Subject: Vision glue jetting machine for small assembly rooms

Hello,

We sell equipment to electronics assemblers who glue small parts in short, changing batches. They lose time making a fixture for every new part. We want a floor-standing glue jetting machine with a camera that views the whole work area. The operator lays parts loose on a flat bed, anywhere in the field, and the machine finds them and glues them without touching them. We expect to sell 200 a year, at a middle price.

The nozzle must reach 400 x 300 mm, with 100 mm of vertical travel, at 1,000 mm/s across the field and 500 mm/s vertically. Parts are 1 to 60 mm tall, and up to 5 kg lie on the bed. The vertical axis must carry 2 kg. Repeatability should be 0.05 mm. No grease may drop on the work.

One person stands at the front to load and run it. Screen and keyboard belong on the machine, with the keyboard out of the way when it isn't used. People will lean on the front edge with 500 N. Nobody may be hurt by the moving head, and the electrics must meet IEC 60204-1.

It has to fit a bay 1,300 mm wide, 1,400 mm deep and 2,000 mm high, everything included, and weigh no more than 400 kg. Customers have 230 V single-phase sockets to GB 1002, and air at 0.5 MPa. Average power should stay within 800 W. Glue comes in 30 cc Luer-lock syringes.

Our works is a normal machine builder's: machining, sheet metal, welding, coating and assembly, with outside suppliers for castings, forgings, mouldings, profiles, circuit boards and standard components.

Regards,
Product management

# The design

**Loose parts decide the layout**

1. **The bed stands still.** With friction of about 0.3, a loose part slides above 3 m/s². A sliding table would need 1²/(2 x 3) = 167 mm to reach 1 m/s and as much again to stop. That is 333 mm, more than the 300 mm field.

2. **A ram reaches over the bed from behind.** A bridge on side guides would also keep the parts still. But it must span the 820 mm bed, needs a drive at each side to stay square, and puts guides where the operator loads. So X runs behind a window and carries a ram, Y pushes the ram out, and Z sits on its front end.

**Holding the nozzle half a metre out**

3. **Ram section.** At full reach the ram stands 360 mm before its front guide blocks. Its aluminium channel, 112 x 49 mm, has a second moment of about 600,000 mm⁴. The 2 kg load bends it by 20 x 360³/(3 x 69,000 x 600,000) = 0.008 mm, plus about 0.009 mm at the nozzle, which stands 110 mm further forward. That is small against a 2 mm jet gap.

4. **Guides.** The ram weighs an estimated 12 kg, with its centre taken 142 mm before the saddle's. Slide and load weigh 3.2 kg, 506 mm before it. Together they make 33 N m, or about 0.26 kN on the worst Y block with its share of the weight. Blocks for 15 mm rails are rated in kilonewtons.

5. **One datum plate.** Bed, X columns and housing stand on a 20 mm steel plate, 1,020 x 612 mm and about 93 kg. The seats of bed and columns are milled in one set-up, so the X axis runs parallel to the bed.

**Speed, thrust and stopping room**

6. **Screws.** A 20 mm lead at 3,000 rpm gives 1,000 mm/s on X and Y; a 10 mm lead gives 500 mm/s on Z. The longest screw spans about 0.53 m. Taken as simply supported, with a 13 mm root, it whirls at about 5,600 rpm.

| Axis | Mass with rotating parts, estimated | Force at 10 m/s² | Rated / peak thrust |
|---|---|---|---|
| X | 26 kg | 260 N | 355 / 1,050 N |
| Y | 21 kg | 210 N | 340 / 1,000 N |
| Z | 6.4 kg, of which 3.2 kg is lifted | 95 N | 170 / 500 N |

7. **Overrun.** X and Y run 18 mm past each end of the field. The limit trips after 2 mm. At peak thrust X stops in 26 x 1²/(2 x 1,050) = 12.4 mm, plus about 1 mm of signal delay, within the 16 mm left. Z has only 1.5 mm below its travel, so that its buffer meets before the nozzle meets the bed. It must approach its ends slowly.

8. **Y motor beside the ram.** An in-line motor would lengthen the tail by about 140 mm and bring the machine to about 1,380 mm, with almost nothing left in the bay. A 1:1 belt folds the motor back. Z's motor hangs behind its plate in the same way, with a brake because its load hangs.

**Seeing the bed and keeping it clean**

9. **Camera above.** The lens sits 822 mm over the bed, in a canopy with two LED panels and an opal diffuser round it. Camera and axes share the base plate, and a ceramic tile in the bed relates one to the other.

10. **Grease.** The ram's channel opens downward, so a folded strip under its screw catches grease. The guide rails still pass over the work with a thin film that only the block wipers hold back.

**Hands, controls and lines**

11. **Open front.** A door would slow loading. Two start keys, one on each side guard, must both be held while the axes move. Letting go orders a quick stop, then removes drive torque and closes the Z brake. The stop button also drops the contactor and dumps the air.

12. **Table.** Three 20 x 2 mm tubes stiffen the 1.5 mm deck. Webs 549 mm apart support them. With its round corners a tube has a section modulus of 693 mm³. A 500 N lean on one tube alone gives 500 x 549/4/693 = 99 MPa at mid-span, and 500 x 183/693 = 132 MPa at a free end, against 235 MPa yield.

13. **Lines.** Eleven cables and hoses run through the X energy chain, and ten go on through the Y chain. In the chains the tightest bend of a 6 mm line is 44.5 mm, or 7.4 diameters, so all must be rated for that.

**Making 200 a year**

- Frame: S235 tube, sawn and welded. Skins: 1.5 mm DC01, laser-cut, folded or rolled, then powder coated. Press tools would have little volume to pay for them.
- X beam and ram: one 6063 extrusion. 764 + 508 mm a machine makes 254 m a year from one die. Rail seats and screw floor are milled together.
- Bearing blocks, saddle and Z parts: milled 6061, with reamed holes where alignment matters.
- Roof: 3 mm ABS, vacuum-formed on one male tool, which gives the rounded edge without welding.
- Spacers: turned; those between bearing and lock nut have ground faces.
- Bought: guides, screws, servos, jet valve, camera, lights, PC, drives, switchgear and air set.

**Assembly and service**

1. Weld and coat the cabinet; fit feet, drawer and doors.
2. Fit the wired back plate and PC, then shim and bolt down the base plate. Its M10 screws pass 17 mm holes, which take 3.5 mm of weld error.
3. Fit sill and bed, then the X axis built on the bench, and the X chain.
4. Add ram, cable tray and Y chain, then Z, its cover and the valve.
5. Lower the welded housing over the axes; fit lights, camera, roof and monitor.
6. Fit guards, lay cables, close the rear, test earthing and stop circuit, and calibrate.

The X motor comes out through a side hatch. The valve lifts off and returns to two dowels.

**Check against the brief**

The model that follows still lacks the changes asked for under grease, safety and IEC 60204-1, and the machine can't be released without them.

- Field 400 x 300 mm, travel 100 mm: met for the nozzle's reach, missed for laying parts anywhere in it. The bed runs on 26 mm before the field's front edge, because parts glued there would overhang a bed that ended with it; a part that reaches farther forward still does. The purge tray and tile take 11 mm of the field's rear edge, and the tray's finger recess takes 29 mm over a width of 24 mm. Clearing them from the field would take a longer ram and bed, which the model still lacks: does the buyer accept 289 mm of clear depth, and 271 mm at the recess?
- Speeds: met at the motors' rated 3,000 rpm, with no reserve.
- 2 kg on Z: met, by the table above. 5 kg on the bed: met; even at the front, where the bed is 11 mm thick and overhangs the base plate by 107 mm, a 100 mm width of it sees only 2.7 MPa, against about 240 MPa yield.
- Parts 1 to 60 mm tall: met; the head cover clears the bed by 79 mm. Low parts must lie clear of tall ones, because the valve comes down beside them. A part over about 8 mm tall on the line of the nozzle-height beam blocks it, so height is measured before loading.
- Finding parts anywhere: to be tested. Seen from the camera, the drawn-back head hides up to about 42 mm of the field's rear where it stands, so two pictures are needed, with the head at either end of X. The front edge needs a sensor 10 x 412/822 = 5.0 mm high, and the bed's own front edge one of 10 x 464/822 = 5.6 mm. The top of a 60 mm part is nearer the lens and needs 10 x 412/762 = 5.4 mm and 10 x 464/762 = 6.1 mm there. The sensor's size isn't fixed in the model: it must be chosen to suit, or the lens made shorter.
- Repeatability 0.05 mm: to be tested.
- No grease on the work: missed, because Z's rails and screw hang over it, in a cover that is open below, and need a drip tray that the model doesn't have. The ram's rails have still to be tested.
- Lean of 500 N: to be tested. The tubes hold, with 132 MPa if one takes it all at its free end. The webs' joints to the front frame rail are only about 48 mm high and lie 214 mm behind the front tube, so they need a load test.
- Screen and keyboard: met; the keyboard has a drawer.
- Safety: missed, because a second person can reach the moving head. IEC 60204-1: missed, because the motor cores must grow from 0.5 mm² to the 0.75 mm² that it normally asks of power lines outside a cabinet; the rest is to be tested. A start key is only 160 mm from the head at the end of X, so stopping time and safety distance must be proved. The keys protect only the person holding them, and occupy both hands for the whole cycle. A clear screen must close the bed's sides, and the front beyond the syringe's furthest reach, up to the canopy, and the axes may run only while it is locked. At the buffer the syringe stands 7.5 mm before the canopy's front, so the screen can't simply hang from the canopy's underside. Its frame, door and lock, and how long the door must stay locked while the axes stop, have still to be worked out. That slows loading but frees both hands.
- Size: met, about 1,150 x 1,240 x 1,803 mm with air set, tail hood and screw heads, in a bay of 1,300 x 1,400 x 2,000 mm. With the drawer out the depth is 1,390 mm.
- Mass: about 350 kg estimated; to be weighed.
- 800 W: to be tested. PC, monitor and 24 V loads take about 280 W, which leaves 520 W for the axes.
- Mains plug and 30 cc syringe: met, with a GB 1002 plug and a Luer socket.
- Air at 0.5 MPa: enough for the glue, at 0.3 MPa; not shown for the jet valve, whose maker must state the pressure and flow it needs.
- Middle price: not costed.

design.py (build123d, millimetres) builds the pieces and their assembly, and ends with product, the parts list, where each made piece names the folder of its shop programs. Part 1 of 5:

FILE: design.py
"""Panoramic-vision glue jetter: a ram on an X axis carries a jet valve over a bed that a camera sees from the canopy."""

import math
from collections import defaultdict

from build123d import *


# x runs to the right of the machine's middle, y back from the housing's face, z up from the floor.

# Sheet and threads
SHEET = 1.5
HEAVY = 2.5
FOLD = 2 * SHEET  # outer radius of a bend
PITCH = {3: 0.5, 4: 0.7, 5: 0.8, 6: 1, 8: 1.25, 10: 1.5, 16: 2}
CLEAR = {3: 3.4, 4: 4.5, 5: 5.5, 6: 6.6, 8: 9, 10: 11}
COUNTERBORE = {3: 6.5, 4: 7.5, 5: 9.5, 6: 11, 8: 14}
CLINCH = {4: (5.4, 7.9), 5: (6.4, 8.7)}  # self-clinching nuts: hole, body
STUD_HOLE, STANDOFF_HOLE = 5, 4.2
COUNTERSINK = 2.24  # head of ISO 10642, in thread diameters
LEAD_IN = 0.5
DOWEL, DOWEL_IN, DOWEL_OUT = 4, 7, 5  # ISO 2338 pins
PRESS, SLIP, REAM_STOCK = -0.02, 0.02, 0.2  # a pin's reamed holes

# Cabinet and table
HALF = 550
FRONT, REAR = -425, 335
SKIRT_Z, APRON_Z, DECK_Z = 90, 682, 792
TABLE_Y = -630
CORNER = 100
JAMB, JAMB_DEPTH = 458, 27
APRON_NOTCH_X = 425
MIDDLE_Y, HALF_DEPTH = (FRONT + REAR) / 2, (REAR - FRONT) / 2

# Frame and base plate
TUBE, TUBE_WALL, TUBE_R = 50, 4, 8
LEG_X = 475
FRAME_FRONT, FRAME_REAR = FRONT + JAMB_DEPTH, REAR - JAMB_DEPTH
LEG_Y = (FRAME_FRONT + TUBE / 2, FRAME_REAR - TUBE / 2)
BAY_X = LEG_X - TUBE / 2
FOOT_T, FOOT_OFFSET, PAD_T, LEVEL_SHIM = 12, 10, 15, 1
RIB, RIB_WALL, RIB_R, RIB_Y = 20, 2, 4, (-612, -510, -408)
BASE_X, BASE_FRONT, BASE_REAR, BASE_T = 510, -305, FRAME_REAR - 1, 20
FRAME_LOW, FRAME_TOP = SKIRT_Z + FOOT_T, DECK_Z - BASE_T - LEVEL_SHIM - PAD_T
RAIL_Z = (FRAME_LOW + TUBE / 2, FRAME_TOP - TUBE / 2)
FLOOR_Z = FRAME_LOW + TUBE + HEAVY
BASE_BOLTS = [(s * LEG_X, y) for s in (-1, 1) for y in (-270, 225)]
WIDE_HOLE, WIDE_WASHER_T = 17, 4  # for an M10 that a weldment puts up to 3.5 off its place
SEAT = 2  # the seats of bed and columns are milled so deep, in one set-up
SEAT_Z = DECK_Z - SEAT
PANEL_SCREW_X = (-300, 300)
GUARD_WAY, RIGHT_WAY, LEFT_WAY, SENSOR_WAY = (432, -90), (431, 200), (-428, 120), (228, 215)  # cable ways
CABLE_WAYS, WAY_D = [GUARD_WAY, (-GUARD_WAY[0], GUARD_WAY[1]), RIGHT_WAY, LEFT_WAY, SENSOR_WAY], 30
MAINS_INLET = (-390, 190)

# Doors
DOOR_DEPTH, DOOR_GAP = 21, 3
PIVOT_X, PIVOT_IN = JAMB - 15, 10
PIVOT_Y = FRONT + PIVOT_IN
LUG_T, WASHER_T = 5, 1.6
DOOR_Z = FRAME_LOW + WASHER_T
DOOR_H = APRON_Z - LUG_T - WASHER_T - DOOR_Z
FAN_AT, FAN_PITCH = (-240, 396), 82.5  # 92 mm fan
LATCH_AT, LATCH_SHAFT, LATCH_SCREWS = (48, 394), 45, (15, -30)
CATCHES = [(-11, 600), (11, 600)]
CAM_T, CAM_SQUARE, CAM_GRIP = 3, 8, JAMB_DEPTH + 1
TONGUE_Y, TONGUE_Z, TONGUE_W = 10, 200, 24  # from the door's face and foot

# Drawer
DRAWER_X, DRAWER_H, DRAWER_Z, DRAWER_GAP = 276, 66, 735, 2
PULL_CUP, PULL_SCREWS = (92, 28), (109, 36)
TRAY_X, TRAY_DEPTH, TRAY_H, TRAY_Z = 262, 156, 50, 704  # its back keeps the keyboard within the travel
SLIDE_W, SLIDE_Y, SLIDE_TRAVEL = 12.7, TABLE_Y + 8, 150
SLIDE_OUTER_HOLES, SLIDE_INNER_HOLES = (20, 170), (50, 130)
SLIDE_WEB_Y = (TABLE_Y + SHEET, FRAME_FRONT)

# Bed and guards
BED_X, BED_FRONT, BED_T = 410, -412, 15
BED_SEAT_R, BED_REBATE = 18, 4  # the rebate keeps the bed's front 2 clear of the deck
BED_Z = SEAT_Z + BED_T
BED_BOLTS = [(s * 398, y) for s in (-1, 1) for y in (-270, -30)]
PURGE_AT, TILE_AT, INSET, INSET_DEPTH = (-130, -82), (45, -82), (166, 30), 5
SCALLOP = (24, 66)  # room for a finger before and behind the purge tray
GUARD_IN, GUARD_OUT, GUARD_FRONT, GUARD_H = 385, 547, -430, 52
GUARD_PLAN = [(GUARD_IN, 0), (GUARD_IN, GUARD_FRONT, 14), (GUARD_OUT, GUARD_FRONT, 40), (GUARD_OUT, 0)]
GUARD_SCREW_X, GUARD_SCREW_Z = 408, 22
GUARD_STUD_X, GUARD_STUD_Y, CLAW_T, CLAW_LIFT = 498, -60, 3, 0.7
TAB_T, PURGE_DEPTH = 5, 3.5
BEAM_SENSOR_X, BEAM_SENSOR_Y = 396, -310
STOP_AT = (-440, -155)
KEY_AT = {-1: (-445, -250), 1: (445, -215)}

# Housing and canopy
WINDOW_X, SILL_Z, WINDOW_TOP, WINDOW_LIP = 323, 875, 1157, 14
SILL_SCREWS = [(x, 21) for x in (-225, -75, 75, 225)]
SOFFIT_Z, EAVE_Z, TOP_Z, CANOPY_Y = 1615, 1775, 1800, -445
FASCIA_END = -325
REAR_CORNER, ROOF_EDGE, ROOF_T, ROOF_GAP = 30, 27, 3, 0.5
CHEEK_R, CHEEK_W = 135, 45
MONITOR, MONITOR_Z = (404, 324), 1360
MONITOR_BACK, VESA = (384, 304, 45), 100  # VESA 100
ISOLATOR_AT, ISOLATOR_SCREWS, ISOLATOR_EAR, ISOLATOR_SQUARE = (428, 1003), (-31, 31), 2.5, 5
CAMERA_Y, CAMERA_HOLE = -180, 76
DIFFUSER_X, DIFFUSER_Y, DIFFUSER_T = 495, (-440, -1), 3
DIFFUSER_SCREWS = [(s * x, y) for s in (-1, 1) for x, rows in ((100, (-425, -15)), (460, (-425, -220, -15))) for y in rows]
LIGHTS, LIGHT, LIGHT_WINDOW, LIGHT_STUDS, LIGHT_EAR = [(-230, -220), (230, -220)], 300, 270, (200, 318), 2  # about 1000 lx on the bed
SOFFIT_CLIP_Y = -33
AIR_AT, AIR_SCREWS, AIR_DEPTH, AIR_SPIGOT = (170, 1150), [(-70, 72), (70, 72), (-15, -32)], 50, 8  # y and z outside the right side
SLOT_X, SLOT_Z = 425, (926, 999)
HOOD_X, HOOD_Z, HOOD_DEPTH = 432, (915, 1010), 270

# Housing frame
POST, POST_WALL, POST_R = 40, 4, 8
POST_X, POST_Y = 480, (SHEET + POST / 2, REAR - SHEET - POST / 2)
SHOE_T, SHOE_BOLT = 8, 42
SHOE_BOLTS = [(s * POST_X, y) for s in (-1, 1) for y in (POST_Y[0] + SHOE_BOLT, POST_Y[1] - SHOE_BOLT)]
POST_Z, ARM_Z, ARM_FRONT = DECK_Z + SHOE_T, 1750, -380
ROOF_SCREW_Y = (-320, 260)
HATCH_X, HATCH_SCREW_Z = 489, (850, 1200, 1600)
TIE_SCREW_X = (-25, 25)
BRACKET_Y, BRACKET_Z, CAMERA_SCREW_Z = 30, 1640, (34, 58)

# The ball screw module that X and Y share: u along the screw toward the drive, v across, w up from the channel's back
CHANNEL_V, CHANNEL_IN, WEB, LAND, SHOULDER = 56, 28, 7, 47, 2
FLOOR_V, FLOOR_STOCK = 25, 1  # the floor is skimmed in one set-up with the rail seats
VOID_V, VOID_W = (33, 51), (15, 33)
RAIL_V, RAIL_PITCH, SCREW_W, CARRIAGE_W = 45, 60, 30, 75  # HGR15 rails, HGH15CA blocks
BLOCK_HOLES, RAIL_SEATS = (26, 26), (-RAIL_V - 7.5, RAIL_V + 8)  # the first rail lies against its shoulder
END_SCREWS = [(s * RAIL_V, w) for s in (-1, 1) for w in (7.5, 40)]
END_DOWELS = [(s * 35, 40) for s in (-1, 1)]
LEAD, NUT_U, NUT_D, NUT_SQUARE = 20, (-27, 30), 28, 26.9  # SFS1620 nut, holes on PCD 38
HOUSING_U, HOUSING_V, HOUSING_HOLES = 20, 27, (24, 30)
GREASE_HOLE = 9  # a grease gun reaches the nut's nipple through the channel's side
BUFFER_T, FIXED_T, FLOAT_T, CAP_T, SPACER_T = 12, 22, 16, 5, 6  # a buffer gives 7 before the nut's screw heads meet the block
SUPPORT_V, SUPPORT_TOP, SUPPORT_SCREW_V, SUPPORT_SINK = 27, 58, 20.5, 7.5
SUPPORT_EDGE, SUPPORT_DOWEL_V = 5, 12  # dowels and cover screws stand so far from a block's inner face
STRIP_V, STRIP_LIP, STRIP_TAB, STRIP_SCREW_V, STRIP_WINDOW = 20, 8, (11, 14), 8, (19, 32)  # the screw's cover, and its way through the nut housing
TO_FIXED = NUT_U[1] + BUFFER_T + FIXED_T  # from the nut at its last place to the fixed block's outer face
TO_FLOAT = NUT_U[0] - BUFFER_T - FLOAT_T
MOTOR_SQUARE, MOTOR_PILOT = 49.5, 50  # 60 mm servo flange, holes on PCD 70
POWER_PLUG, ENCODER_PLUG = (15, 37), (48, 68)  # from a servo's flange
MOTOR_PLATE_W, TAKE_UP, BEARING_SHIM = 32, 2, 0.5  # a belt's motor slides by the take-up each way
SENSOR_W, SENSOR_T, SENSOR_EYE, HOME = 24, 7, 16, 40
FLAG_W, FLAG_SCREWS = 24, (-6, 6)
OVERRUN, TRIP = 18, 2  # from the end of the working travel to the buffer, and to the limit sensor; a stop from full speed with the rated load takes 13
TO_LIMIT = TRIP + FLAG_W / 2

# X axis
HEAD_X, X_REACH = -163, 200
X_STROKE = 2 * (X_REACH + OVERRUN)
X_AXIS_Y, COLUMN_H = 120, 37
BEAM_Z = SEAT_Z + COLUMN_H
COLUMN_X, COLUMN_BOLT_V, COLUMN_SINK = (-280, 0, 280), 68, 7.5
COLUMN_DOWEL, PINNED_X = (6, 50), COLUMN_X[::2]  # through the outer columns, from the base plate into the beam
X_BLOCK_U, X_RAIL, X_GREASE_U = 83, 680, 250
X_FIXED = X_BLOCK_U + X_STROKE / 2 + TO_FIXED
X_SPAN, X_PLATE_T = (-345, X_FIXED + 54), 10
X_SENSORS = (-X_REACH - TO_LIMIT, HOME - X_REACH - TO_LIMIT, X_REACH + TO_LIMIT)
MOTOR_WAY_AT, MOTOR_WAY = (X_AXIS_Y, BEAM_Z + SCREW_W), (100, 80)  # the X motor comes out through the housing's right side
SIDE_HATCH, SIDE_HATCH_SCREWS = (140, 104), (122, 86)
COWL_U, COWL_TOP, COWL_SCREWS = 357, 93, (372, 404)
SADDLE_X, SADDLE_V, SADDLE_T, SADDLE_SINK, LEDGE_X = (-128, 108), (-70, 65), 15, 7, -106
DATUM_V = RAIL_V + 17 + DOWEL / 2  # the saddle's pins touch the sides of each first rail's blocks, and so set Y square to X
SADDLE_Z = BEAM_Z + CARRIAGE_W
SADDLE_TOP = SADDLE_Z + SADDLE_T

# Y axis
Y_TRAVEL, RAM_FRONT = 300, 42
Y_STROKE = Y_TRAVEL + 2 * OVERRUN
RAM_TOP = SADDLE_TOP + CARRIAGE_W
Y_BLOCK_U, Y_NUT, Y_RAIL, Y_GREASE_U = 36, 150, 494, 375
Y_FIXED = Y_NUT + Y_STROKE + TO_FIXED
Y_SPAN, Y_PLATE_T = (RAM_FRONT, Y_FIXED), 8
Y_CENTRES, Y_PULLEY_U = 110, 12.5  # HTD 320-5M on 20 teeth; the motor stays 15 from the face of the far sensor
BELT_GUARD_V, BELT_GUARD_DEPTH, BELT_GUARD_SCREWS = (-30, Y_CENTRES + 35), 29, (33, 72)
Y_FLAG = 148
Y_SENSORS = [Y_FLAG + OVERRUN + u for u in (-TO_LIMIT, HOME - TO_LIMIT, Y_TRAVEL + TO_LIMIT)]
HUB_AT, HUB, HUB_SCREWS, HUB_PORTS, HUB_SOCKET = (40, 200), (30, 110, 19), (-48, 48), range(-35, 36, 14), 6
NOTCH_U, NOTCH_V = 93, 22.5  # the Z motor's tail hangs through the ram's web

# Z axis: x from the head's middle, y from the ram's front end, z from the floor
Z_TRAVEL, Z_RAISED = 100, 43  # the working travel begins with the nozzle at its jet gap over thin work
Z_OVERRUN, Z_TRIP = (1.5, 4.5), 0.5  # below and above, so that the slide meets its buffer before the nozzle meets the bed; both ends are approached slowly
Z_PLATE_T, Z_PLATE_Z = 10, (885, 1089)
Z_RAIL_X, Z_RAIL, Z_RAIL_PITCH, Z_RAIL_Z = 32, 170, 25, 982  # MGN12 rails, MGN12H blocks
Z_SHOULDER_X, Z_SHOULDER = -Z_RAIL_X - 6, 1.5  # the left rail lies against it
Z_BLOCK_HOLES, Z_BLOCK_Y, Z_BLOCK_DROP = (20, 20), -23, 1
Z_SCREW_Y, Z_CENTRES = -27, 54  # HTD 168-3M on 20 teeth
Z_FOOT_Z, Z_HEAD_Z, Z_BUFFER_T = (888, 900), (1070, 1089), 5
Z_FOOT_Y, Z_HEAD_Y, Z_FOOT_SCREW, Z_HEAD_SCREW = -40, -42, 16, 30
Z_HEAD_DOWELS = [(s * 23, Z_HEAD_Z[0] + 5) for s in (-1, 1)]
Z_SLIDE_X, Z_SLIDE_H, Z_SLIDE_Y, Z_SLIDE_SINK = 47, 44, -49, 9
Z_BOSS_X, Z_BOSS_Y = (13.5 - Z_RAIL_X, 18), -12  # the left block lies against the boss
Z_LOWEST = Z_FOOT_Z[1] + Z_BUFFER_T + Z_SLIDE_H / 2 + Z_OVERRUN[0]
Z_SLIDE_Z = Z_LOWEST + Z_RAISED
Z_LEAD, Z_NUT_D, Z_NUT_HOLES = 10, 24, (27.7, 16)  # SFS1210 nut, holes on PCD 32
Z_CAP_T, Z_CAP_HALF, Z_CAP_HOLES, Z_PULLEY_Z = 6, 25, (36, 18), 1100
Z_MOTOR_SQUARE, Z_MOTOR_PILOT, Z_MOTOR_LENGTH = 32.5, 30, 125  # 40 mm servo flange, holes on PCD 46; with its brake
Z_SENSOR_X, Z_FLAG_W, Z_LEAD_WAYS = 56, 18, (1004, 1074)
Z_FLAG_SLOT = 14.4  # the flag slides 2 each way on its screws, to set the lower limit
Z_SENSORS = [Z_LOWEST + Z_TRAVEL / 2 + SENSOR_EYE + s * (Z_TRAVEL / 2 + Z_TRIP + Z_FLAG_W / 2) for s in (-1, 1)]
Z_END_SCREWS, Z_END_DOWELS = ([(v, RAM_TOP - w) for v, w in points] for points in (END_SCREWS, END_DOWELS))

# Head cover and valve
COVER_X, COVER_Y, COVER_Z, COVER_R = 67, (-82, 83), (884, 1120), 20
COVER_SLOT, COVER_SLOT_TOP, COVER_STEP = 42, 1025, 938
COVER_PLAY = 0.3  # on each side of the Z plate, for the cover's welds and coat
COVER_SCREWS = [(-Z_PLATE_T / 2, z) for z in (905, 1028)]
CLIP_AT, CLIP_LIFT = (-4, 985), 7
LOOP_X, LOOP_R, LOOP_SLOPE = -100, 30, 20  # from the clip the valve's lines swing out, as slack for Z's stroke
VALVE_PLATE_X, VALVE_PLATE_T, VALVE_PLATE_HOLES = 40, 8, (64, 32)
VALVE_DOWEL_X = 32  # the nozzle keeps its place when the valve is refitted
NOZZLE_OFFSET, SYRINGE_OFFSET, JET_GAP, THIN_WORK = 52.8, 31.7, 2, 1
NOZZLE_Y, NOZZLE_Z = Z_SLIDE_Y - VALVE_PLATE_T - NOZZLE_OFFSET, BED_Z + THIN_WORK + JET_GAP + Z_RAISED
VALVE_H, VALVE_SCREW_Z, HOLDER_SCREWS, HOLDER_T = 105, (50, 90), [(-8, 15), (8, 15)], 6

# Energy chains: their ends are the pivots of the fixed and the moving bracket, and x on saddle and ram is from the head's middle
CHAIN_INNER, CHAIN_OUTER, CHAIN_R, LINK = (40, 15), (50, 20), 48, 25
CHAIN_HALF = CHAIN_R + CHAIN_OUTER[1] / 2
CHAIN_END, CHAIN_SCREWS, CHAIN_PLAY, CHAIN_PAD_T = 37, (-30, -15), 1, 5
CHAIN_ENDS, LINKS, LYING = {"X": (-149, -99), "Y": (309, 477)}, {"X": 19, "Y": 15}, {"X": 3, "Y": 1}  # lying: links that never leave the fixed run
X_CHAIN_Y, X_CHAIN_Z = 235, DECK_Z + SHEET + CHAIN_HALF  # it stands upright behind the beam
Y_CHAIN_X, Y_CHAIN_Z = -CHANNEL_V - CHAIN_PAD_T - CHAIN_HALF, RAM_TOP - SENSOR_W  # it lies on its side left of the ram's tail, and never reaches the window
X_TROUGH, Y_TROUGH = (CHAIN_ENDS["X"][0] - CHAIN_END, 200), (CHAIN_ENDS["Y"][0] - CHAIN_END, 535)
TROUGH_SCREWS = [(x, X_CHAIN_Y) for x in (X_TROUGH[1] - 10, *(CHAIN_ENDS["X"][0] + u for u in CHAIN_SCREWS))]
CARRIER_X, CARRIER_Y, CARRIER_Z = (-152, LEDGE_X - 1), (135, 328), (X_CHAIN_Z + CHAIN_HALF, Y_CHAIN_Z - CHAIN_OUTER[0] / 2 - SHEET)
TRAY_SCREWS = [(-117, 143), (-117, 175)]
BAND_WAY_X, BAND_WAY = -210, (30, 50)

# The lines in the chains, all rated for them: diameter, lane, and the layer of power or of signals
LANE, LAYER, TURN = 6.5, 3.5, 20
LINES = {
    "tray earth": (4, 0, -1), "y motor": (6, 1, -1), "brake": (4, 2, -1), "z motor": (6, 3, -1), "ram earth": (4, 4, -1), "syringe air": (4, 5, -1),
    "y encoder": (6, 1, 1), "sensors": (6, 2, 1), "z encoder": (6, 3, 1), "valve": (6, 4, 1), "jet air": (6, 5, 1),
}
CROSSING_Y, CROSSING_STEP = 280, 40  # where the first lane crosses the ram's back, and how far before it each next one

# Controls, as x and z on the back plate
PLATE_X, PLATE_Y = 430, FRAME_REAR - TUBE - HEAVY
PLATE_FEET = [(x, PLATE_Y - 18) for x in (-330, 150)]
ROW_Z, DIN_Z, DIN_X, DIN_SCREWS = 560, 325, -180, (-230, 230)
DRIVE_X, DRIVE_SIZE = {"x": -300, "y": -240, "z": -180}, (45, 140, 160)
JET_BOX_X, LIGHT_BOX_X, BOX_SIZE, EAR = 190, 275, (65, 120, 130), 9
CORD_END, CORD_Z = 480, 5
EARTH_AT, FRAME_EARTH, HOUSING_EARTH = (-415, 240), (-340, 150), (-120, -40)  # on the back plate, the floor and the monitor bracket
DOOR_EARTH, FLOOR_EARTH_Y = (395, 12), -320
BASE_EARTH, TRAY_EARTH, RAM_EARTH = (285, 221), (160, 929), (-43, 130)
TERMINAL_BARS = {"earth": 12, "neutral": 21, "live": 30}  # out from the back plate
TERMINAL_WAYS, TERMINAL_RECESS = range(-36, 37, 9), 8  # the bars lie so deep in their housing: IP20
BOARD_AT, BOARD, STANDOFF = (40, 560), (160, 100, 1.6), 12
BOARD_HOLES = [(x, s * y) for x, y in ((-74, 44), (0, 26), (74, 44)) for s in (-1, 1)]
BOARD_POSTS = [(BOARD_AT[0] + x, BOARD_AT[1] + z) for x, z in BOARD_HOLES]
BOARD_PLUGS = {  # on the board
    "x low": (-58, 40), "x home": (-43, 40), "x high": (-28, 40), "hub": (-5, 40), "brake": (18, 40), "z drive": (35, 40), "receiver": (54, 40),
    "supply": (-58, -40), "relay": (-40, -40), "card": (-5, -38), "dump valve": (54, -40), "sender": (68, 18), "fan": (-70, 18),
}
PC_AT, PC_SIZE, PC_FEET = (60, -120), (330, 360, 175), (352, 280)
DIN_UNITS = {  # x, and width, depth, height
    "Mains terminals": (-380, (30, 48, 56)),
    "Breaker": (-340, (36, 75, 82)),
    "Mains filter": (-290, (50, 60, 90)),
    "Power terminals": (-220, (84, 48, 56)),
    "Contactor": (-153, (45, 86, 78)),
    "Safety relay": (-105, (45, 112, 98)),
    "Power supply": (-42, (63, 114, 124)),
    "Mains sockets": (17, (45, 60, 82)),
}


# Features that the pieces share

CUT = Mode.SUBTRACT
SIDES = (-1, 1)
AXES = {"X": Vector(1, 0, 0), "Y": Vector(0, 1, 0), "Z": Vector(0, 0, 1)}


def toward(way):
    return AXES[way[1]] * (1 if way[0] == "+" else -1)


def opposite(way):
    return ("-" if way[0] == "+" else "+") + way[1]


def spot(axis, level, point):
    """The point at level on the axis, with the two other coordinates in their order."""
    a, b = point
    return {"X": (level, a, b), "Y": (a, level, b), "Z": (a, b, level)}[axis]


def on(way, level, points=((0, 0),)):
    """Places on a face that looks along way, with z out of the metal."""
    return [Plane(spot(way[1], level, p), x_dir=AXES["Y" if way[1] == "X" else "X"], z_dir=toward(way)).location for p in points]


def grid(first, second):
    return [(a, b) for a in first for b in second]


def four(size, *centres):
    """The corners of a rectangle about each centre."""
    return [(a + i * size[0] / 2, b + j * size[1] / 2) for a, b in centres or [(0, 0)] for i, j in grid(SIDES, SIDES)]


def row(length, pitch, middle=0):
    """The screws of a guide rail."""
    count = int((length - 15) // pitch) + 1
    return [middle + (k - (count - 1) / 2) * pitch for k in range(count)]


def both(half, middle=0):
    return middle - half, middle + half


def outline(corners):
    """A polygon; a third number rounds that corner."""
    area = sum(a[0] * b[1] - a[1] * b[0] for a, b in zip(corners, corners[1:] + corners[:1]))
    with BuildSketch() as sketch:
        Polygon(*[c[:2] for c in (corners if area > 0 else corners[::-1])], align=None)
        for radius in sorted({c[2] for c in corners if len(c) > 2}):
            fillet([sketch.vertices().sort_by_distance((*c[:2], 0))[0] for c in corners if c[2:] == (radius,)], radius)
    return sketch.sketch


def panel(a, b, radius):
    return outline([(a[0], b[0], radius), (a[1], b[0], radius), (a[1], b[1], radius), (a[0], b[1], radius)])


def oblong(length, width, at=(0, 0), angle=0):
    with BuildSketch() as sketch:
        with Locations(at):
            SlotOverall(length, width, rotation=angle)
    return sketch.sketch


def hexagon(flats):
    with BuildSketch() as sketch:
        RegularPolygon(flats / 2, 6, major_radius=False)
    return sketch.sketch


def folded(line, t=SHEET):
    """The section of a sheet that lies left of the line. Bends have an inner radius of t; a third number gives another outer radius."""
    points = [Vector(*p[:2]) for p in line]
    lefts = [AXES["Z"].cross((b - a).normalized()) for a, b in zip(points, points[1:])]
    near, far = [], []
    for given, p, before, after in zip(line, points, lefts[:1] + lefts, lefts + lefts[-1:]):
        q = p + (before + after) * (t / (1 + before.dot(after)))
        turn, outer = before.cross(after).Z, given[2] if len(given) > 2 else 2 * t
        radii = [(), ()] if abs(turn) < 1e-9 else [(outer,), (outer - t,)][:: 1 if turn > 0 else -1]
        near.append((p.X, p.Y, *radii[0]))
        far.append((q.X, q.Y, *radii[1]))
    return outline(near + far[::-1])


def prism(sketch, axis, span, mode=Mode.ADD):
    plane = {"X": Plane.YZ.offset(span[0]), "Y": Plane.XZ.offset(-span[0]), "Z": Plane.XY.offset(span[0])}[axis]
    extrude(plane * sketch, amount=span[1] - span[0], dir=AXES[axis], mode=mode)


def turned(profile):
    """A profile of radii and heights, revolved about z."""
    revolve(Plane.XZ * outline(profile), Axis.Z)


def block(x, y, z, mode=Mode.ADD):
    with Locations(tuple((a + b) / 2 for a, b in (x, y, z))):
        Box(*(abs(b - a) for a, b in (x, y, z)), mode=mode)


def rod(d, axis, span, centres=((0, 0),), mode=Mode.ADD):
    with Locations(*on("+" + axis, sum(span) / 2, centres)):
        Cylinder(d / 2, abs(span[1] - span[0]), mode=mode)


def holes(d, axis, span, centres=((0, 0),)):
    rod(d, axis, span, centres, CUT)


def sunk(places, d, depth):
    with Locations(*places):
        Cylinder(d / 2, depth, align=(Align.CENTER, Align.CENTER, Align.MAX), mode=CUT)


def tapped(places, m, depth):
    """Blind threads, drilled three pitches deeper."""
    sunk(places, m, depth)
    sunk(places, m - PITCH[m], depth + 3 * PITCH[m])


def counterbored(places, m, through, sink):
    sunk(places, CLEAR[m], through)
    sunk(places, COUNTERBORE[m], sink)


def seat(places, d, depth):
    """A bore of H7 with its lead-in."""
    sunk(places, d, depth)
    with Locations(*places):
        Cone(d / 2, d / 2 + LEAD_IN, LEAD_IN, align=(Align.CENTER, Align.CENTER, Align.MAX), mode=CUT)


def reamed(places, fit, depth=None, d=DOWEL):
    """A dowel's hole, reamed all of the depth given, or else blind with a pilot. A pressed pin stands on its floor, and a slipping one stays off it."""
    blind = DOWEL_IN + (fit == SLIP)
    seat(places, d + fit, depth or blind)
    if not depth:
        sunk(places, d - REAM_STOCK, blind + 1.5)


def pan(x, z, depth):
    """A sheet's face at y = 0, with four flanges."""
    (x0, x1), (z0, z1) = x, z
    prism(folded([(x0, depth), (x0, 0), (x1, 0), (x1, depth)]), "Z", (z0 + FOLD, z1 - FOLD))
    prism(folded([(depth, z1), (0, z1), (0, z0), (depth, z0)]), "X", (x0 + FOLD, x1 - FOLD))


def box_tube(size, wall, radius, axis, span):
    prism(panel(both(size / 2), both(size / 2), radius), axis, span)
    prism(panel(both(size / 2 - wall), both(size / 2 - wall), radius - wall), axis, span, CUT)


# Welded frame


def make_leg():
    with BuildPart() as leg:
        box_tube(TUBE, TUBE_WALL, TUBE_R, "Z", (0, FRAME_TOP - FRAME_LOW))
    return leg.part


def make_front_rail():
    with BuildPart() as rail:
        box_tube(TUBE, TUBE_WALL, TUBE_R, "X", both(BAY_X))
        sunk(on("+Y", TUBE / 2), CLEAR[4], TUBE_WALL)  # weld vent
    return rail.part


def make_rear_rail():
    with BuildPart() as rail:
        box_tube(TUBE, TUBE_WALL, TUBE_R, "X", both(BAY_X))
        holes(4, "Y", both(TUBE / 2), grid(PANEL_SCREW_X, [0]))
    return rail.part


def make_side_rail():
    with BuildPart() as rail:
        box_tube(TUBE, TUBE_WALL, TUBE_R, "Y", both(HALF_DEPTH - JAMB_DEPTH - TUBE))
        sunk(on("-Z", -TUBE / 2), CLEAR[4], TUBE_WALL)  # weld vent
    return rail.part


def make_foot_plate():
    with BuildPart() as plate:
        prism(panel(both(TUBE / 2), both(TUBE / 2), TUBE_R), "Z", (0, FOOT_T))
        holes(16, "Z", (0, FOOT_T), [(FOOT_OFFSET, FOOT_OFFSET)])
    return plate.part


def make_pad():
    with BuildPart() as pad:
        prism(panel(both(16), both(25), 3), "Z", (0, PAD_T))
        holes(10, "Z", (0, PAD_T))
    return pad.part


def make_hinge_lug():
    with BuildPart() as lug:
        prism(panel((-18, 6.5), (-6.5, 45), 3), "Z", both(LUG_T / 2))
        holes(5, "Z", both(LUG_T / 2))
    return lug.part


def make_mullion():
    with BuildPart() as bar:
        block(both(20), (DOOR_DEPTH - JAMB_DEPTH, 0), (RAIL_Z[0], APRON_Z + TUBE / 2))
        holes(4, "Y", (DOOR_DEPTH - JAMB_DEPTH, 0), CATCHES)
    return bar.part


def floor_studs():
    return [FRAME_EARTH, *grid(both(DOOR_EARTH[0]), [FLOOR_EARTH_Y])]


def make_floor():
    with BuildPart() as floor:
        block(both(HALF - FOLD), (FRAME_FRONT + 1, FRAME_REAR - 1), (-HEAVY, 0))
        for side in SIDES:  # notches for the legs
            block(both(TUBE / 2 + 1, side * LEG_X), (FRONT, FRAME_FRONT + TUBE + 1), (-HEAVY, 0), CUT)
            block(both(TUBE / 2 + 1, side * LEG_X), (FRAME_REAR - TUBE - 1, REAR), (-HEAVY, 0), CUT)
        holes(CLINCH[5][0], "Z", (-HEAVY, 0), four(PC_FEET, PC_AT) + PLATE_FEET)
        holes(STUD_HOLE, "Z", (-HEAVY, 0), floor_studs())
        holes(16.5, "Z", (-HEAVY, 0), [MAINS_INLET])
    return floor.part


def column_seats():
    return [panel(both(25, x), both(COLUMN_BOLT_V + 15, X_AXIS_Y), 7) for x in COLUMN_X]


def band_way(grown=0):
    return panel(both(BAND_WAY[0] / 2 + grown), both(BAND_WAY[1] / 2 + grown), 10 + grown)


def make_base_plate():
    through = (-BASE_T, 0)
    with BuildPart() as plate:
        prism(panel(both(BASE_X), (BASE_FRONT, BASE_REAR), 3), "Z", through)
        for sketch in (*column_seats(), panel(both(BED_X + 2), (BED_FRONT, 0), BED_SEAT_R)):
            prism(sketch, "Z", (-SEAT, 0), CUT)
        holes(WIDE_HOLE, "Z", through, BASE_BOLTS)
        holes(10, "Z", through, SHOE_BOLTS)
        holes(8, "Z", through, grid(COLUMN_X, both(COLUMN_BOLT_V, X_AXIS_Y)))
        reamed(on("+Z", -SEAT, grid(PINNED_X, [X_AXIS_Y])), SLIP, d=COLUMN_DOWEL[0])
        holes(6, "Z", through, BED_BOLTS)
        holes(5, "Z", through, [*SILL_SCREWS, BASE_EARTH, *grid(both(GUARD_STUD_X), [GUARD_STUD_Y])])
        tapped(on("+Z", 0, TROUGH_SCREWS), 3, 10)
        holes(WAY_D, "Z", through, CABLE_WAYS)
        prism(Pos(BAND_WAY_X, X_CHAIN_Y) * band_way(), "Z", through, CUT)
    return plate.part


# Cabinet and table


def make_side_skin():
    inner = HALF_DEPTH - JAMB_DEPTH
    with BuildPart() as skin:
        prism(folded([(JAMB, -inner), (JAMB, -HALF_DEPTH), (HALF, -HALF_DEPTH), (HALF, HALF_DEPTH), (JAMB, HALF_DEPTH), (JAMB, inner)]), "Z", (0, DECK_Z - SHEET - SKIRT_Z))
    return skin.part


def make_apron():
    with BuildPart() as apron:
        prism(folded([(-HALF, FRONT), (-HALF, TABLE_Y, CORNER), (HALF, TABLE_Y, CORNER), (HALF, FRONT)]), "Z", (0, DECK_Z - SHEET - APRON_Z))
        prism(panel(both(DRAWER_X + DRAWER_GAP), both(DRAWER_H / 2 + DRAWER_GAP, DRAWER_Z - APRON_Z), 2), "Y", (TABLE_Y, TABLE_Y + SHEET), CUT)
        for x in both(APRON_NOTCH_X):  # reliefs in the seam, before the round corners
            block(both(4, x), (TABLE_Y, TABLE_Y + SHEET), both(4, DECK_Z - SHEET - APRON_Z), CUT)
    return apron.part


def make_under_plate():
    x, y, r = HALF - SHEET, TABLE_Y + SHEET, CORNER - SHEET
    with BuildPart() as plate:
        prism(outline([(-x, FRONT), (-x, y, r), (x, y, r), (x, FRONT)]), "Z", (0, SHEET))
        for side in SIDES:  # tongues that reach the front rail
            block((side * 25, side * (PIVOT_X - 20)), (FRONT, FRAME_FRONT), (0, SHEET))
    return plate.part


def make_deck_rib():
    with BuildPart() as rib:
        box_tube(RIB, RIB_WALL, RIB_R, "X", both(JAMB))
    return rib.part


def slide_web_nuts(side):
    return [(side * (SLIDE_Y + y - sum(SLIDE_WEB_Y) / 2), 0) for y in SLIDE_OUTER_HOLES]


def make_slide_web():
    low, high = APRON_Z + SHEET - DRAWER_Z, DECK_Z - SHEET - RIB - DRAWER_Z
    with BuildPart() as web:  # with the holes of both sides
        prism(folded([(22, high), (0, high), (0, low), (22, low)], HEAVY), "Y", both((SLIDE_WEB_Y[1] - SLIDE_WEB_Y[0]) / 2))
        holes(CLINCH[4][0], "X", (0, HEAVY), slide_web_nuts(-1) + slide_web_nuts(1))
    return web.part


def make_deck():
    with BuildPart() as deck:
        prism(outline([(-HALF, REAR, FOLD), (-HALF, TABLE_Y, CORNER), (HALF, TABLE_Y, CORNER), (HALF, REAR, FOLD)]), "Z", (-SHEET, 0))
        prism(panel(both(BASE_X + 2), (BASE_FRONT - 2, BASE_REAR + 2), 4), "Z", (-SHEET, 0), CUT)
    return deck.part


def door_pan(side):
    """A door with its pivot holes; y and z start at its face and its foot."""
    pan(sorted((side * DOOR_GAP / 2, side * (JAMB - DOOR_GAP))), (0, DOOR_H), DOOR_DEPTH)
    holes(6.3, "Z", (0, DOOR_H), [(side * PIVOT_X, PIVOT_IN)])
    holes(STUD_HOLE, "Z", (0, SHEET), [(side * DOOR_EARTH[0], DOOR_EARTH[1])])


def make_left_door():
    fan = (FAN_AT[0], FAN_AT[1] - DOOR_Z)
    with BuildPart() as door:
        door_pan(-1)
        holes(90, "Y", (0, SHEET), [fan])
        holes(CLEAR[4], "Y", (0, SHEET), four((FAN_PITCH, FAN_PITCH), fan))
    return door.part


def make_right_door():
    x, z = LATCH_AT[0], LATCH_AT[1] - DOOR_Z
    with BuildPart() as door:
        door_pan(1)
        block((0, DOOR_GAP + SHEET), (TONGUE_Y - 1, DOOR_DEPTH), both(TONGUE_W / 2 + 3, TONGUE_Z), CUT)  # traps the left door's tongue
        holes(22.5, "Y", (0, SHEET), [(x, z + LATCH_SHAFT)])
        holes(CLEAR[4], "Y", (0, SHEET), [(x, z + up) for up in LATCH_SCREWS])
    return door.part


def make_door_tongue():
    z = TONGUE_W / 2
    with BuildPart() as tongue:
        prism(outline([(0, -z), (14, -z, 4), (14, z, 4), (0, z)]), "Y", (0, CAM_T))
    return tongue.part


def make_latch_cam():
    with BuildPart() as cam:
        prism(oblong(52, 20, (-16, 0)), "Y", (0, CAM_T))
        block(both(CAM_SQUARE / 2 + 0.1), (0, CAM_T), both(CAM_SQUARE / 2 + 0.1), CUT)
    return cam.part


def make_rear_panel():
    with BuildPart() as cover:
        prism(panel(both(JAMB - 2), (FRAME_LOW, DECK_Z - FOLD), 3), "Y", (0, SHEET))
        holes(CLEAR[5], "Y", (0, SHEET), grid(PANEL_SCREW_X, RAIL_Z))  # wide, for M4 in the weldment
        with BuildSketch(Plane.XZ):  # air outlet
            with Locations((0, 620)), GridLocations(110, 14, 5, 6):
                SlotOverall(90, 5)
        extrude(amount=-SHEET, mode=CUT)
    return cover.part


def make_drawer_front():
    with BuildPart() as front:
        prism(panel(both(DRAWER_X), both(DRAWER_H / 2), 2), "Y", (0, SHEET))
        prism(panel(both(PULL_CUP[0] / 2 + 0.5), both(PULL_CUP[1] / 2 + 0.5), 3), "Y", (0, SHEET), CUT)
        holes(CLEAR[3], "Y", (0, SHEET), four(PULL_SCREWS))
    return front.part


def make_drawer_tray():
    with BuildPart() as tray:
        prism(folded([(-TRAY_X, TRAY_H), (-TRAY_X, 0), (TRAY_X, 0), (TRAY_X, TRAY_H)]), "Y", (0, TRAY_DEPTH - FOLD))
        prism(folded([(0, 0), (TRAY_DEPTH, 0), (TRAY_DEPTH, 25)]), "X", both(TRAY_X - FOLD))
        holes(CLEAR[4], "X", both(TRAY_X), [(SLIDE_Y + y - TABLE_Y - SHEET, DRAWER_Z - TRAY_Z) for y in SLIDE_INNER_HOLES])
    return tray.part


def panel_screws():
    """Where the drives, the two controllers and the DIN rail are screwed to the back plate."""
    return {
        "drives": grid(DRIVE_X.values(), both(DRIVE_SIZE[2] / 2 + EAR, ROW_Z)),
        "boxes": grid((JET_BOX_X, LIGHT_BOX_X), both(BOX_SIZE[2] / 2 + EAR, ROW_Z)),
        "rail": [(DIN_X + x, DIN_Z) for x in DIN_SCREWS],
    }


def make_back_plate():
    with BuildPart() as plate:
        prism(folded([(-32, FLOOR_Z), (HEAVY, FLOOR_Z), (HEAVY, FRAME_TOP - 8)], HEAVY), "X", both(PLATE_X))
        holes(CLEAR[5], "Z", (FLOOR_Z, FLOOR_Z + HEAVY), [(x, y - PLATE_Y) for x, y in PLATE_FEET])
        holes(CLEAR[5], "Y", (0, HEAVY), grid(PANEL_SCREW_X, RAIL_Z[1:]))
        holes(CLINCH[4][0], "Y", (0, HEAVY), sum(panel_screws().values(), []))
        holes(STUD_HOLE, "Y", (0, HEAVY), [EARTH_AT])
        holes(STANDOFF_HOLE, "Y", (0, HEAVY), BOARD_POSTS)
    return plate.part


def make_interface_board():
    with BuildPart() as board:
        block(both(BOARD[0] / 2), both(BOARD[1] / 2), (0, BOARD[2]))
        holes(3.2, "Z", (0, BOARD[2]), BOARD_HOLES)
    return board.part


# Bed and guards


def bed_pockets():
    return [panel(both(size[0] / 2, x), both(size[1] / 2, y), 6) for (x, y), size in ((PURGE_AT, INSET), (TILE_AT, INSET), (PURGE_AT, SCALLOP))]


def make_bed():
    with BuildPart() as bed:
        prism(outline([(-BED_X, BED_FRONT, 3), (BED_X, BED_FRONT, 3), (BED_X, -1, BED_SEAT_R), (-BED_X, -1, BED_SEAT_R)]), "Z", (0, BED_T))
        block(both(BED_X), (BED_FRONT, BASE_FRONT), (0, BED_REBATE), CUT)
        for sketch in bed_pockets():
            prism(sketch, "Z", (BED_T - INSET_DEPTH, BED_T), CUT)
        holes(CLEAR[6], "Z", (0, BED_T), BED_BOLTS)
        tapped(on("+Z", BED_T, grid(both(BEAM_SENSOR_X), both(9, BEAM_SENSOR_Y))), 3, 7)
    return bed.part


def make_purge_tray():
    x, y, top = INSET[0] / 2 - 0.2, INSET[1] / 2 - 0.2, INSET_DEPTH
    with BuildPart() as tray:
        prism(panel(both(x), both(y), 6), "Z", (0, top))
        prism(panel(both(x - 2), both(y - 2), 6), "Z", (top - PURGE_DEPTH, top), CUT)
    return tray.part


def guard_plan(side):
    return [(side * x, *rest) for x, *rest in GUARD_PLAN][::side]


def guard_wall(side):
    inner = both(2 * SHEET, side * GUARD_IN)
    with BuildPart() as wall:
        prism(folded(guard_plan(side)), "Z", (0, GUARD_H - SHEET))
        block(inner, (BED_FRONT - 2, 0), (0, BED_Z - DECK_Z + 1), CUT)
        block(inner, both(8, BEAM_SENSOR_Y), (0, BED_Z - DECK_Z + 13), CUT)  # for the nozzle-height beam
        holes(CLEAR[6], "Y", (GUARD_FRONT, GUARD_FRONT + SHEET), [(side * GUARD_SCREW_X, GUARD_SCREW_Z)])  # wide, for M5 in the weldment
    return wall.part


def guard_top(side):
    with BuildPart() as top:
        prism(outline(guard_plan(side)), "Z", (-SHEET, 0))
        holes(12, "Z", (-SHEET, 0), [KEY_AT[side]])
        if side < 0:
            holes(22.5, "Z", (-SHEET, 0), [STOP_AT])  # 22 mm control hole
    return top.part


def make_left_guard_wall():
    return guard_wall(-1)


def make_right_guard_wall():
    return guard_wall(1)


def make_left_guard_top():
    return guard_top(-1)


def make_right_guard_top():
    return guard_top(1)


def make_guard_tab():
    with BuildPart() as tab:  # it stands on the deck behind a guard's front
        prism(outline([(-8, 0), (8, 0), (8, GUARD_SCREW_Z + 9, 3), (-8, GUARD_SCREW_Z + 9, 3)]), "Y", (0, TAB_T))
        holes(5, "Y", (0, TAB_T), [(0, GUARD_SCREW_Z)])
    return tab.part


def make_guard_claw():
    wall, slot = GUARD_OUT - SHEET - GUARD_STUD_X, 3.4
    with BuildPart() as claw:  # it slides back under the head of a stud
        prism(outline([(wall, -14), (wall, 12), (slot + 3, 12), (slot, 7), (slot, -5, 3), (-slot, -5, 3), (-slot, 7), (-slot - 3, 12), (-12, 12, 2), (-12, -14, 3)]), "Z", both(CLAW_T / 2))
    return claw.part


# Housing and canopy


def make_shoe():
    with BuildPart() as shoe:
        prism(panel(both(BASE_X - POST_X), (-POST / 2, SHOE_BOLT + 18), 3), "Z", (0, SHOE_T))
        holes(WIDE_HOLE, "Z", (0, SHOE_T), [(0, 0), (0, SHOE_BOLT)])  # vent and bolt
    return shoe.part


def make_front_post():
    with BuildPart() as post:
        box_tube(POST, POST_WALL, POST_R, "Z", (0, ARM_Z - POST / 2 - POST_Z))
    return post.part


def make_rear_post():
    with BuildPart() as post:
        box_tube(POST, POST_WALL, POST_R, "Z", (0, ARM_Z - POST / 2 - POST_Z))
        sunk(on("+Y", POST / 2, [(0, z - POST_Z) for z in HATCH_SCREW_Z]), 4, POST_WALL)
    return post.part


def make_canopy_arm():
    with BuildPart() as arm:
        box_tube(POST, POST_WALL, POST_R, "Y", (ARM_FRONT, REAR - SHEET))
        sunk(on("+Z", POST / 2, grid([0], ROOF_SCREW_Y)), 4, POST_WALL)
    return arm.part


def make_canopy_tie():
    with BuildPart() as tie:
        box_tube(POST, POST_WALL, POST_R, "X", both(POST_X - POST / 2))
        sunk(on("+Y", POST / 2, grid(TIE_SCREW_X, [0])), 4, POST_WALL)
    return tie.part


def make_front_wall():
    (x, z), lip = ISOLATOR_AT, WINDOW_X - WINDOW_LIP
    with BuildPart() as wall:
        block(both(HALF - SHEET), (0, SHEET), (DECK_Z, SOFFIT_Z))
        block(both(WINDOW_X + FOLD), (0, SHEET), (DECK_Z, WINDOW_TOP), CUT)
        block(both(lip), (0, SHEET), (WINDOW_TOP, WINDOW_TOP + FOLD), CUT)
        for side in SIDES:  # the window's lips, with a relief at each end
            prism(folded([(side * WINDOW_X, WINDOW_LIP), (side * WINDOW_X, 0), (side * (WINDOW_X + 10), 0)][::side]), "Z", (DECK_Z, WINDOW_TOP - SHEET))
            block((0, side * (WINDOW_X + FOLD + SHEET)), (0, SHEET), (WINDOW_TOP - SHEET, WINDOW_TOP), CUT)
            block((side * lip, side * (lip + SHEET)), (0, SHEET), (WINDOW_TOP, WINDOW_TOP + FOLD + SHEET), CUT)
        prism(folded([(0, WINDOW_TOP + 10), (0, WINDOW_TOP), (WINDOW_LIP, WINDOW_TOP)]), "X", both(lip))
        prism(panel(both(MONITOR_BACK[0] / 2 + 1), both(MONITOR_BACK[1] / 2 + 1, MONITOR_Z), 2), "Y", (0, SHEET), CUT)
        holes(12, "Y", (0, SHEET), [ISOLATOR_AT])
        holes(CLEAR[4], "Y", (0, SHEET), [(x, z + up) for up in ISOLATOR_SCREWS])
    return wall.part


def make_sill():
    top = SILL_Z - DECK_Z
    with BuildPart() as sill:
        prism(folded([(WINDOW_LIP, top), (0, top), (0, 0), (29, 0)], HEAVY), "X", both(WINDOW_X - 1))
        holes(CLEAR[5], "Z", (0, HEAVY), SILL_SCREWS)
    return sill.part


def housing_side(side):
    bend_y = REAR - REAR_CORNER - 10
    with BuildPart() as sheet:
        prism(outline([(0, DECK_Z), (bend_y, DECK_Z), (bend_y, EAVE_Z), (FASCIA_END, EAVE_Z), (FASCIA_END, SOFFIT_Z), (0, SOFFIT_Z, CHEEK_R)]), "X", (side * HALF, side * (HALF - SHEET)))
        prism(folded([(side * HALF, bend_y), (side * HALF, REAR, REAR_CORNER), (side * (HATCH_X + 1), REAR)][::side]), "Z", (DECK_Z, EAVE_Z))
    return sheet.part


def make_left_side():
    return housing_side(-1)


def air_screws():
    return [(AIR_AT[0] + y, AIR_AT[1] + z) for y, z in AIR_SCREWS]


def side_hatch_screws():
    return four(SIDE_HATCH_SCREWS, MOTOR_WAY_AT)


def make_right_side():
    y, z = MOTOR_WAY_AT
    with BuildPart() as sheet:
        add(housing_side(1))
        holes(WAY_D, "X", (HALF - SHEET, HALF), [AIR_AT])
        prism(panel(both(MOTOR_WAY[0] / 2, y), both(MOTOR_WAY[1] / 2, z), 5), "X", (HALF - SHEET, HALF), CUT)
        holes(CLINCH[4][0], "X", (HALF - SHEET, HALF), air_screws() + side_hatch_screws())
    return sheet.part


def make_side_hatch():
    with BuildPart() as hatch:
        prism(panel(both(SIDE_HATCH[0] / 2), both(SIDE_HATCH[1] / 2), 5), "X", (0, SHEET))
        holes(CLEAR[4], "X", (0, SHEET), four(SIDE_HATCH_SCREWS))
    return hatch.part


def make_fascia():
    with BuildPart() as fascia:
        prism(folded([(-HALF, FASCIA_END), (-HALF, CANOPY_Y, CORNER), (HALF, CANOPY_Y, CORNER), (HALF, FASCIA_END)]), "Z", (0, EAVE_Z - SOFFIT_Z))
    return fascia.part


def make_soffit():
    x, y, r = HALF - SHEET, CANOPY_Y + SHEET, CORNER - SHEET
    with BuildPart() as soffit:
        prism(outline([(-x, SHEET), (-x, y, r), (x, y, r), (x, SHEET)]), "Z", (0, SHEET))
        holes(CAMERA_HOLE, "Z", (0, SHEET), [(0, CAMERA_Y)])
        for at in LIGHTS:
            prism(panel(both(LIGHT_WINDOW / 2, at[0]), both(LIGHT_WINDOW / 2, at[1]), 10), "Z", (0, SHEET), CUT)
        holes(STUD_HOLE, "Z", (0, SHEET), four(LIGHT_STUDS, *LIGHTS))
        holes(CLINCH[4][0], "Z", (0, SHEET), DIFFUSER_SCREWS)
    return soffit.part


def make_diffuser():
    front, rear = DIFFUSER_Y
    with BuildPart() as sheet:
        prism(outline([(-DIFFUSER_X, rear, 3), (-DIFFUSER_X, front, 30), (DIFFUSER_X, front, 30), (DIFFUSER_X, rear, 3)]), "Z", (-DIFFUSER_T, 0))
        holes(CAMERA_HOLE, "Z", (-DIFFUSER_T, 0), [(0, CAMERA_Y)])
        holes(CLEAR[5], "Z", (-DIFFUSER_T, 0), DIFFUSER_SCREWS)  # wide, for M4 and room to grow in the warmth
    return sheet.part


def make_cheek_plate():
    reach = CHEEK_R - 22
    with BuildPart() as plate:
        block(both(SHEET / 2), (-reach, 0), (-reach, 0))
        holes(2 * CHEEK_R, "X", both(SHEET / 2), [(-CHEEK_R, -CHEEK_R)])
    return plate.part


def make_cheek_strip():
    lean, flat = math.radians(12), 6  # the strip stops short of wall and soffit, and the weld fills the rest
    near = CHEEK_R * (math.cos(lean) - 1) + flat * math.sin(lean)
    far = CHEEK_R * (math.sin(lean) - 1) - flat * math.cos(lean)
    corner = CHEEK_R / (math.cos(lean) + math.sin(lean)) - CHEEK_R
    with BuildPart() as strip:
        prism(folded([(far, near), (corner, corner, CHEEK_R + SHEET), (near, far)]), "X", both(CHEEK_W / 2 - SHEET))
    return strip.part


def roof_dome(inset):
    """The roof's outside, or the room so far inside it, down to where its edge stands upright."""
    x, front, rear = HALF - inset, CANOPY_Y + inset, REAR - inset
    with BuildPart() as dome:
        prism(outline([(-x, rear, REAR_CORNER - inset), (-x, front, CORNER - inset), (x, front, CORNER - inset), (x, rear, REAR_CORNER - inset)]), "Z", (-10, TOP_Z - EAVE_Z - inset))
        fillet(dome.edges().group_by(Axis.Z)[-1], ROOF_EDGE - inset)
    return dome.part


def make_roof():
    with BuildPart() as roof:
        add(roof_dome(0))
        add(roof_dome(ROOF_T), mode=CUT)
        split(bisect_by=Plane.XY.offset(ROOF_GAP))
        holes(CLEAR[8], "Z", (0, TOP_Z - EAVE_Z), grid(both(POST_X), ROOF_SCREW_Y))  # round sleeves, with room to grow in the warmth
    return roof.part


def spacer(outer, bore, length):
    with BuildPart() as ring:
        rod(outer, "Z", (0, length))
        chamfer(ring.edges().filter_by(GeomType.CIRCLE).sort_by(Axis.Z)[-1], 0.3)
        holes(bore, "Z", (0, length))
    return ring.part

def make_roof_spacer():
    return spacer(15, CLEAR[4], TOP_Z - ROOF_T - ARM_Z - POST / 2)


def make_monitor_bracket():
    x, y = MONITOR_BACK[0] / 2 + 10, MONITOR_BACK[2]
    with BuildPart() as bracket:
        prism(folded([(-x - 28, SHEET), (-x, SHEET), (-x, y), (x, y), (x, SHEET), (x + 28, SHEET)]), "Z", both(65))
        holes(CLEAR[4], "Y", (y, y + SHEET), four((VESA, VESA)))
        holes(STUD_HOLE, "Y", (y, y + SHEET), [HOUSING_EARTH])
    return bracket.part


def make_camera_bracket():
    back, upright = BRACKET_Y + HEAVY, (BRACKET_Y, BRACKET_Y + HEAVY)
    with BuildPart() as bracket:
        prism(folded([(-36, 0), (back, 0), (back, ARM_Z - BRACKET_Z + 14)], HEAVY), "X", both(38))
        holes(36, "Z", (0, HEAVY))
        holes(CLEAR[4], "Y", upright, grid([0], CAMERA_SCREW_Z))
        holes(CLEAR[5], "Y", upright, grid(TIE_SCREW_X, [ARM_Z - BRACKET_Z]))
    return bracket.part


def hatch_screws():
    return grid(both(POST_X), HATCH_SCREW_Z) + grid(TIE_SCREW_X, [ARM_Z])


def make_rear_hatch():
    with BuildPart() as hatch:
        prism(panel(both(HATCH_X), (DECK_Z + 1, EAVE_Z - 1), 3), "Y", (-SHEET, 0))
        prism(panel(both(SLOT_X), SLOT_Z, 3), "Y", (-SHEET, 0), CUT)  # the ram's tail passes here
        holes(CLEAR[5], "Y", (-SHEET, 0), hatch_screws())
    return hatch.part


def make_hood_wall():
    with BuildPart() as wall:
        prism(folded([(HOOD_X, 0), (HOOD_X, HOOD_DEPTH), (-HOOD_X, HOOD_DEPTH), (-HOOD_X, 0)]), "Z", (0, HOOD_Z[1] - HOOD_Z[0]))
    return wall.part


def make_hood_plate():
    with BuildPart() as plate:
        prism(outline([(HOOD_X, 0), (HOOD_X, HOOD_DEPTH, FOLD), (-HOOD_X, HOOD_DEPTH, FOLD), (-HOOD_X, 0)]), "Z", (0, SHEET))
    return plate.part


# X and Y modules


def channel_section():
    """The extrusion of the X beam and the ram, across v and w. A groove on each side of the floor lets the cutter run out."""
    top = LAND + SHOULDER
    half = [(CHANNEL_V, 0, 1), (CHANNEL_V, top, 1), (CHANNEL_IN, top, 1), (CHANNEL_IN, WEB - 1, 0.5), (FLOOR_V, WEB - 1, 0.5), (FLOOR_V, WEB + FLOOR_STOCK, 0.5)]
    with BuildSketch() as section:
        add(outline(half + [(-v, w, r) for v, w, r in half[::-1]]))
        with Locations(*grid(both(sum(VOID_V) / 2), [sum(VOID_W) / 2])):
            RectangleRounded(VOID_V[1] - VOID_V[0], VOID_W[1] - VOID_W[0], 2, mode=CUT)
    return section.sketch


def between_blocks(travel):
    return travel + NUT_U[1] - NUT_U[0] + 2 * BUFFER_T


def support_screws(fixed, travel):
    """The screws of a module's two bearing blocks."""
    return grid((fixed - FIXED_T / 2, fixed - FIXED_T - between_blocks(travel) - FLOAT_T / 2), both(SUPPORT_SCREW_V))


def support_edges(fixed, travel, v):
    """Two places on each bearing block, near its inner face."""
    return grid((fixed - FIXED_T + SUPPORT_EDGE, fixed - FIXED_T - between_blocks(travel) - SUPPORT_EDGE), both(v))


def channel(span, rail_screws, fixed, travel, sensors, grease):
    prism(channel_section(), "X", span)
    block(span, RAIL_SEATS, (LAND, LAND + SHOULDER), CUT)
    block(span, both(FLOOR_V + 1), (WEB, WEB + FLOOR_STOCK), CUT)
    holes(4, "Z", (VOID_W[1], LAND), grid(rail_screws, both(RAIL_V)))
    holes(5, "Z", (0, WEB), support_screws(fixed, travel))
    reamed(on("+Z", WEB, support_edges(fixed, travel, SUPPORT_DOWEL_V)), PRESS, WEB)
    holes(3, "Y", (RAIL_V, CHANNEL_V), grid(sensors, [SENSOR_W]))
    holes(GREASE_HOLE, "Y", (CHANNEL_IN, CHANNEL_V), [(grease, SCREW_W)])
    tapped(on("+X", span[1], END_SCREWS), 6, 15)


def make_x_beam():
    with BuildPart() as beam:
        channel(X_SPAN, row(X_RAIL, RAIL_PITCH), X_FIXED, X_STROKE, X_SENSORS, X_GREASE_U)
        reamed(on("+X", X_SPAN[1], END_DOWELS), PRESS, DOWEL_IN)
        holes(6, "Z", (0, VOID_W[0]), grid(COLUMN_X, both(RAIL_V)))
        reamed(on("-Z", 0, grid(PINNED_X, [0])), SLIP, WEB, COLUMN_DOWEL[0])
        for side in SIDES:
            holes(3, "Y", (side * RAIL_V, side * CHANNEL_V), grid(COWL_SCREWS, [SENSOR_W]))
    return beam.part


def ram_notch():
    return panel((RAM_FRONT - 15, NOTCH_U), both(NOTCH_V), 11)


def make_ram():
    with BuildPart() as ram:
        channel(Y_SPAN, row(Y_RAIL, RAIL_PITCH, sum(Y_SPAN) / 2), Y_FIXED, Y_STROKE, Y_SENSORS, Y_GREASE_U)
        prism(ram_notch(), "Z", (0, WEB), CUT)
        tapped(on("-X", RAM_FRONT, END_SCREWS), 6, 15)
        reamed(on("-X", RAM_FRONT, END_DOWELS), PRESS, DOWEL_IN)
        holes(3, "Y", (-CHANNEL_V, -RAIL_V), [(CHAIN_ENDS["Y"][1] + u, SENSOR_W) for u in CHAIN_SCREWS])
        holes(4, "Z", (0, VOID_W[0]), [(HUB_AT[1] + u, HUB_AT[0]) for u in HUB_SCREWS])
        holes(5, "Z", (0, VOID_W[0]), [RAM_EARTH[::-1]])
    return ram.part


def make_column():
    with BuildPart() as column:
        block(both(22), both(COLUMN_BOLT_V + 12), (0, COLUMN_H))
        counterbored(on("+Z", COLUMN_H, grid([0], both(COLUMN_BOLT_V))), 8, COLUMN_H, COLUMN_SINK)
        counterbored(on("-Z", 0, grid([0], both(RAIL_V))), 6, COLUMN_H, COLUMN_SINK)
        reamed(on("+Z", COLUMN_H), PRESS, COLUMN_H, COLUMN_DOWEL[0])
    return column.part


def support(span, edge):
    """The body of a bearing block, about the screw's axis."""
    foot, top = WEB - SCREW_W, SUPPORT_TOP - SCREW_W
    block(span, both(SUPPORT_V), (foot, top))
    counterbored(on("+Z", top, grid([sum(span) / 2], both(SUPPORT_SCREW_V))), 5, top - foot, SUPPORT_SINK)
    tapped(on("+Z", top, grid([edge], both(STRIP_SCREW_V))), 3, 6)
    reamed(on("-Z", foot, grid([edge], both(SUPPORT_DOWEL_V))), SLIP)


def make_fixed_block():
    with BuildPart() as housing:
        support((-FIXED_T, 0), SUPPORT_EDGE - FIXED_T)
        holes(22, "X", (-FIXED_T, 0))
        seat(on("+X", 0), 28, 16 + BEARING_SHIM)  # a matched pair of 7001
        tapped(on("+X", 0, four((NUT_SQUARE, NUT_SQUARE))), 4, 10)
    return housing.part


def make_floating_block():
    with BuildPart() as housing:
        support((0, FLOAT_T), FLOAT_T - SUPPORT_EDGE)
        holes(18, "X", (0, FLOAT_T))
        seat(on("-X", 0), 26, 10)  # 6000
    return housing.part


def strip_window():
    return panel(both(STRIP_V + 2), STRIP_WINDOW, 3.5)


def make_nut_housing():
    with BuildPart() as housing:
        block(both(HOUSING_U), both(HOUSING_V), (-20, CARRIAGE_W - SCREW_W))
        prism(strip_window(), "X", both(HOUSING_U), CUT)
        seat(on("+X", HOUSING_U), NUT_D, 2 * HOUSING_U)
        tapped(on("+X", HOUSING_U, four((NUT_SQUARE, NUT_SQUARE))), 5, 12)
        holes(5, "Z", (STRIP_WINDOW[1], CARRIAGE_W - SCREW_W), four(HOUSING_HOLES))
    return housing.part
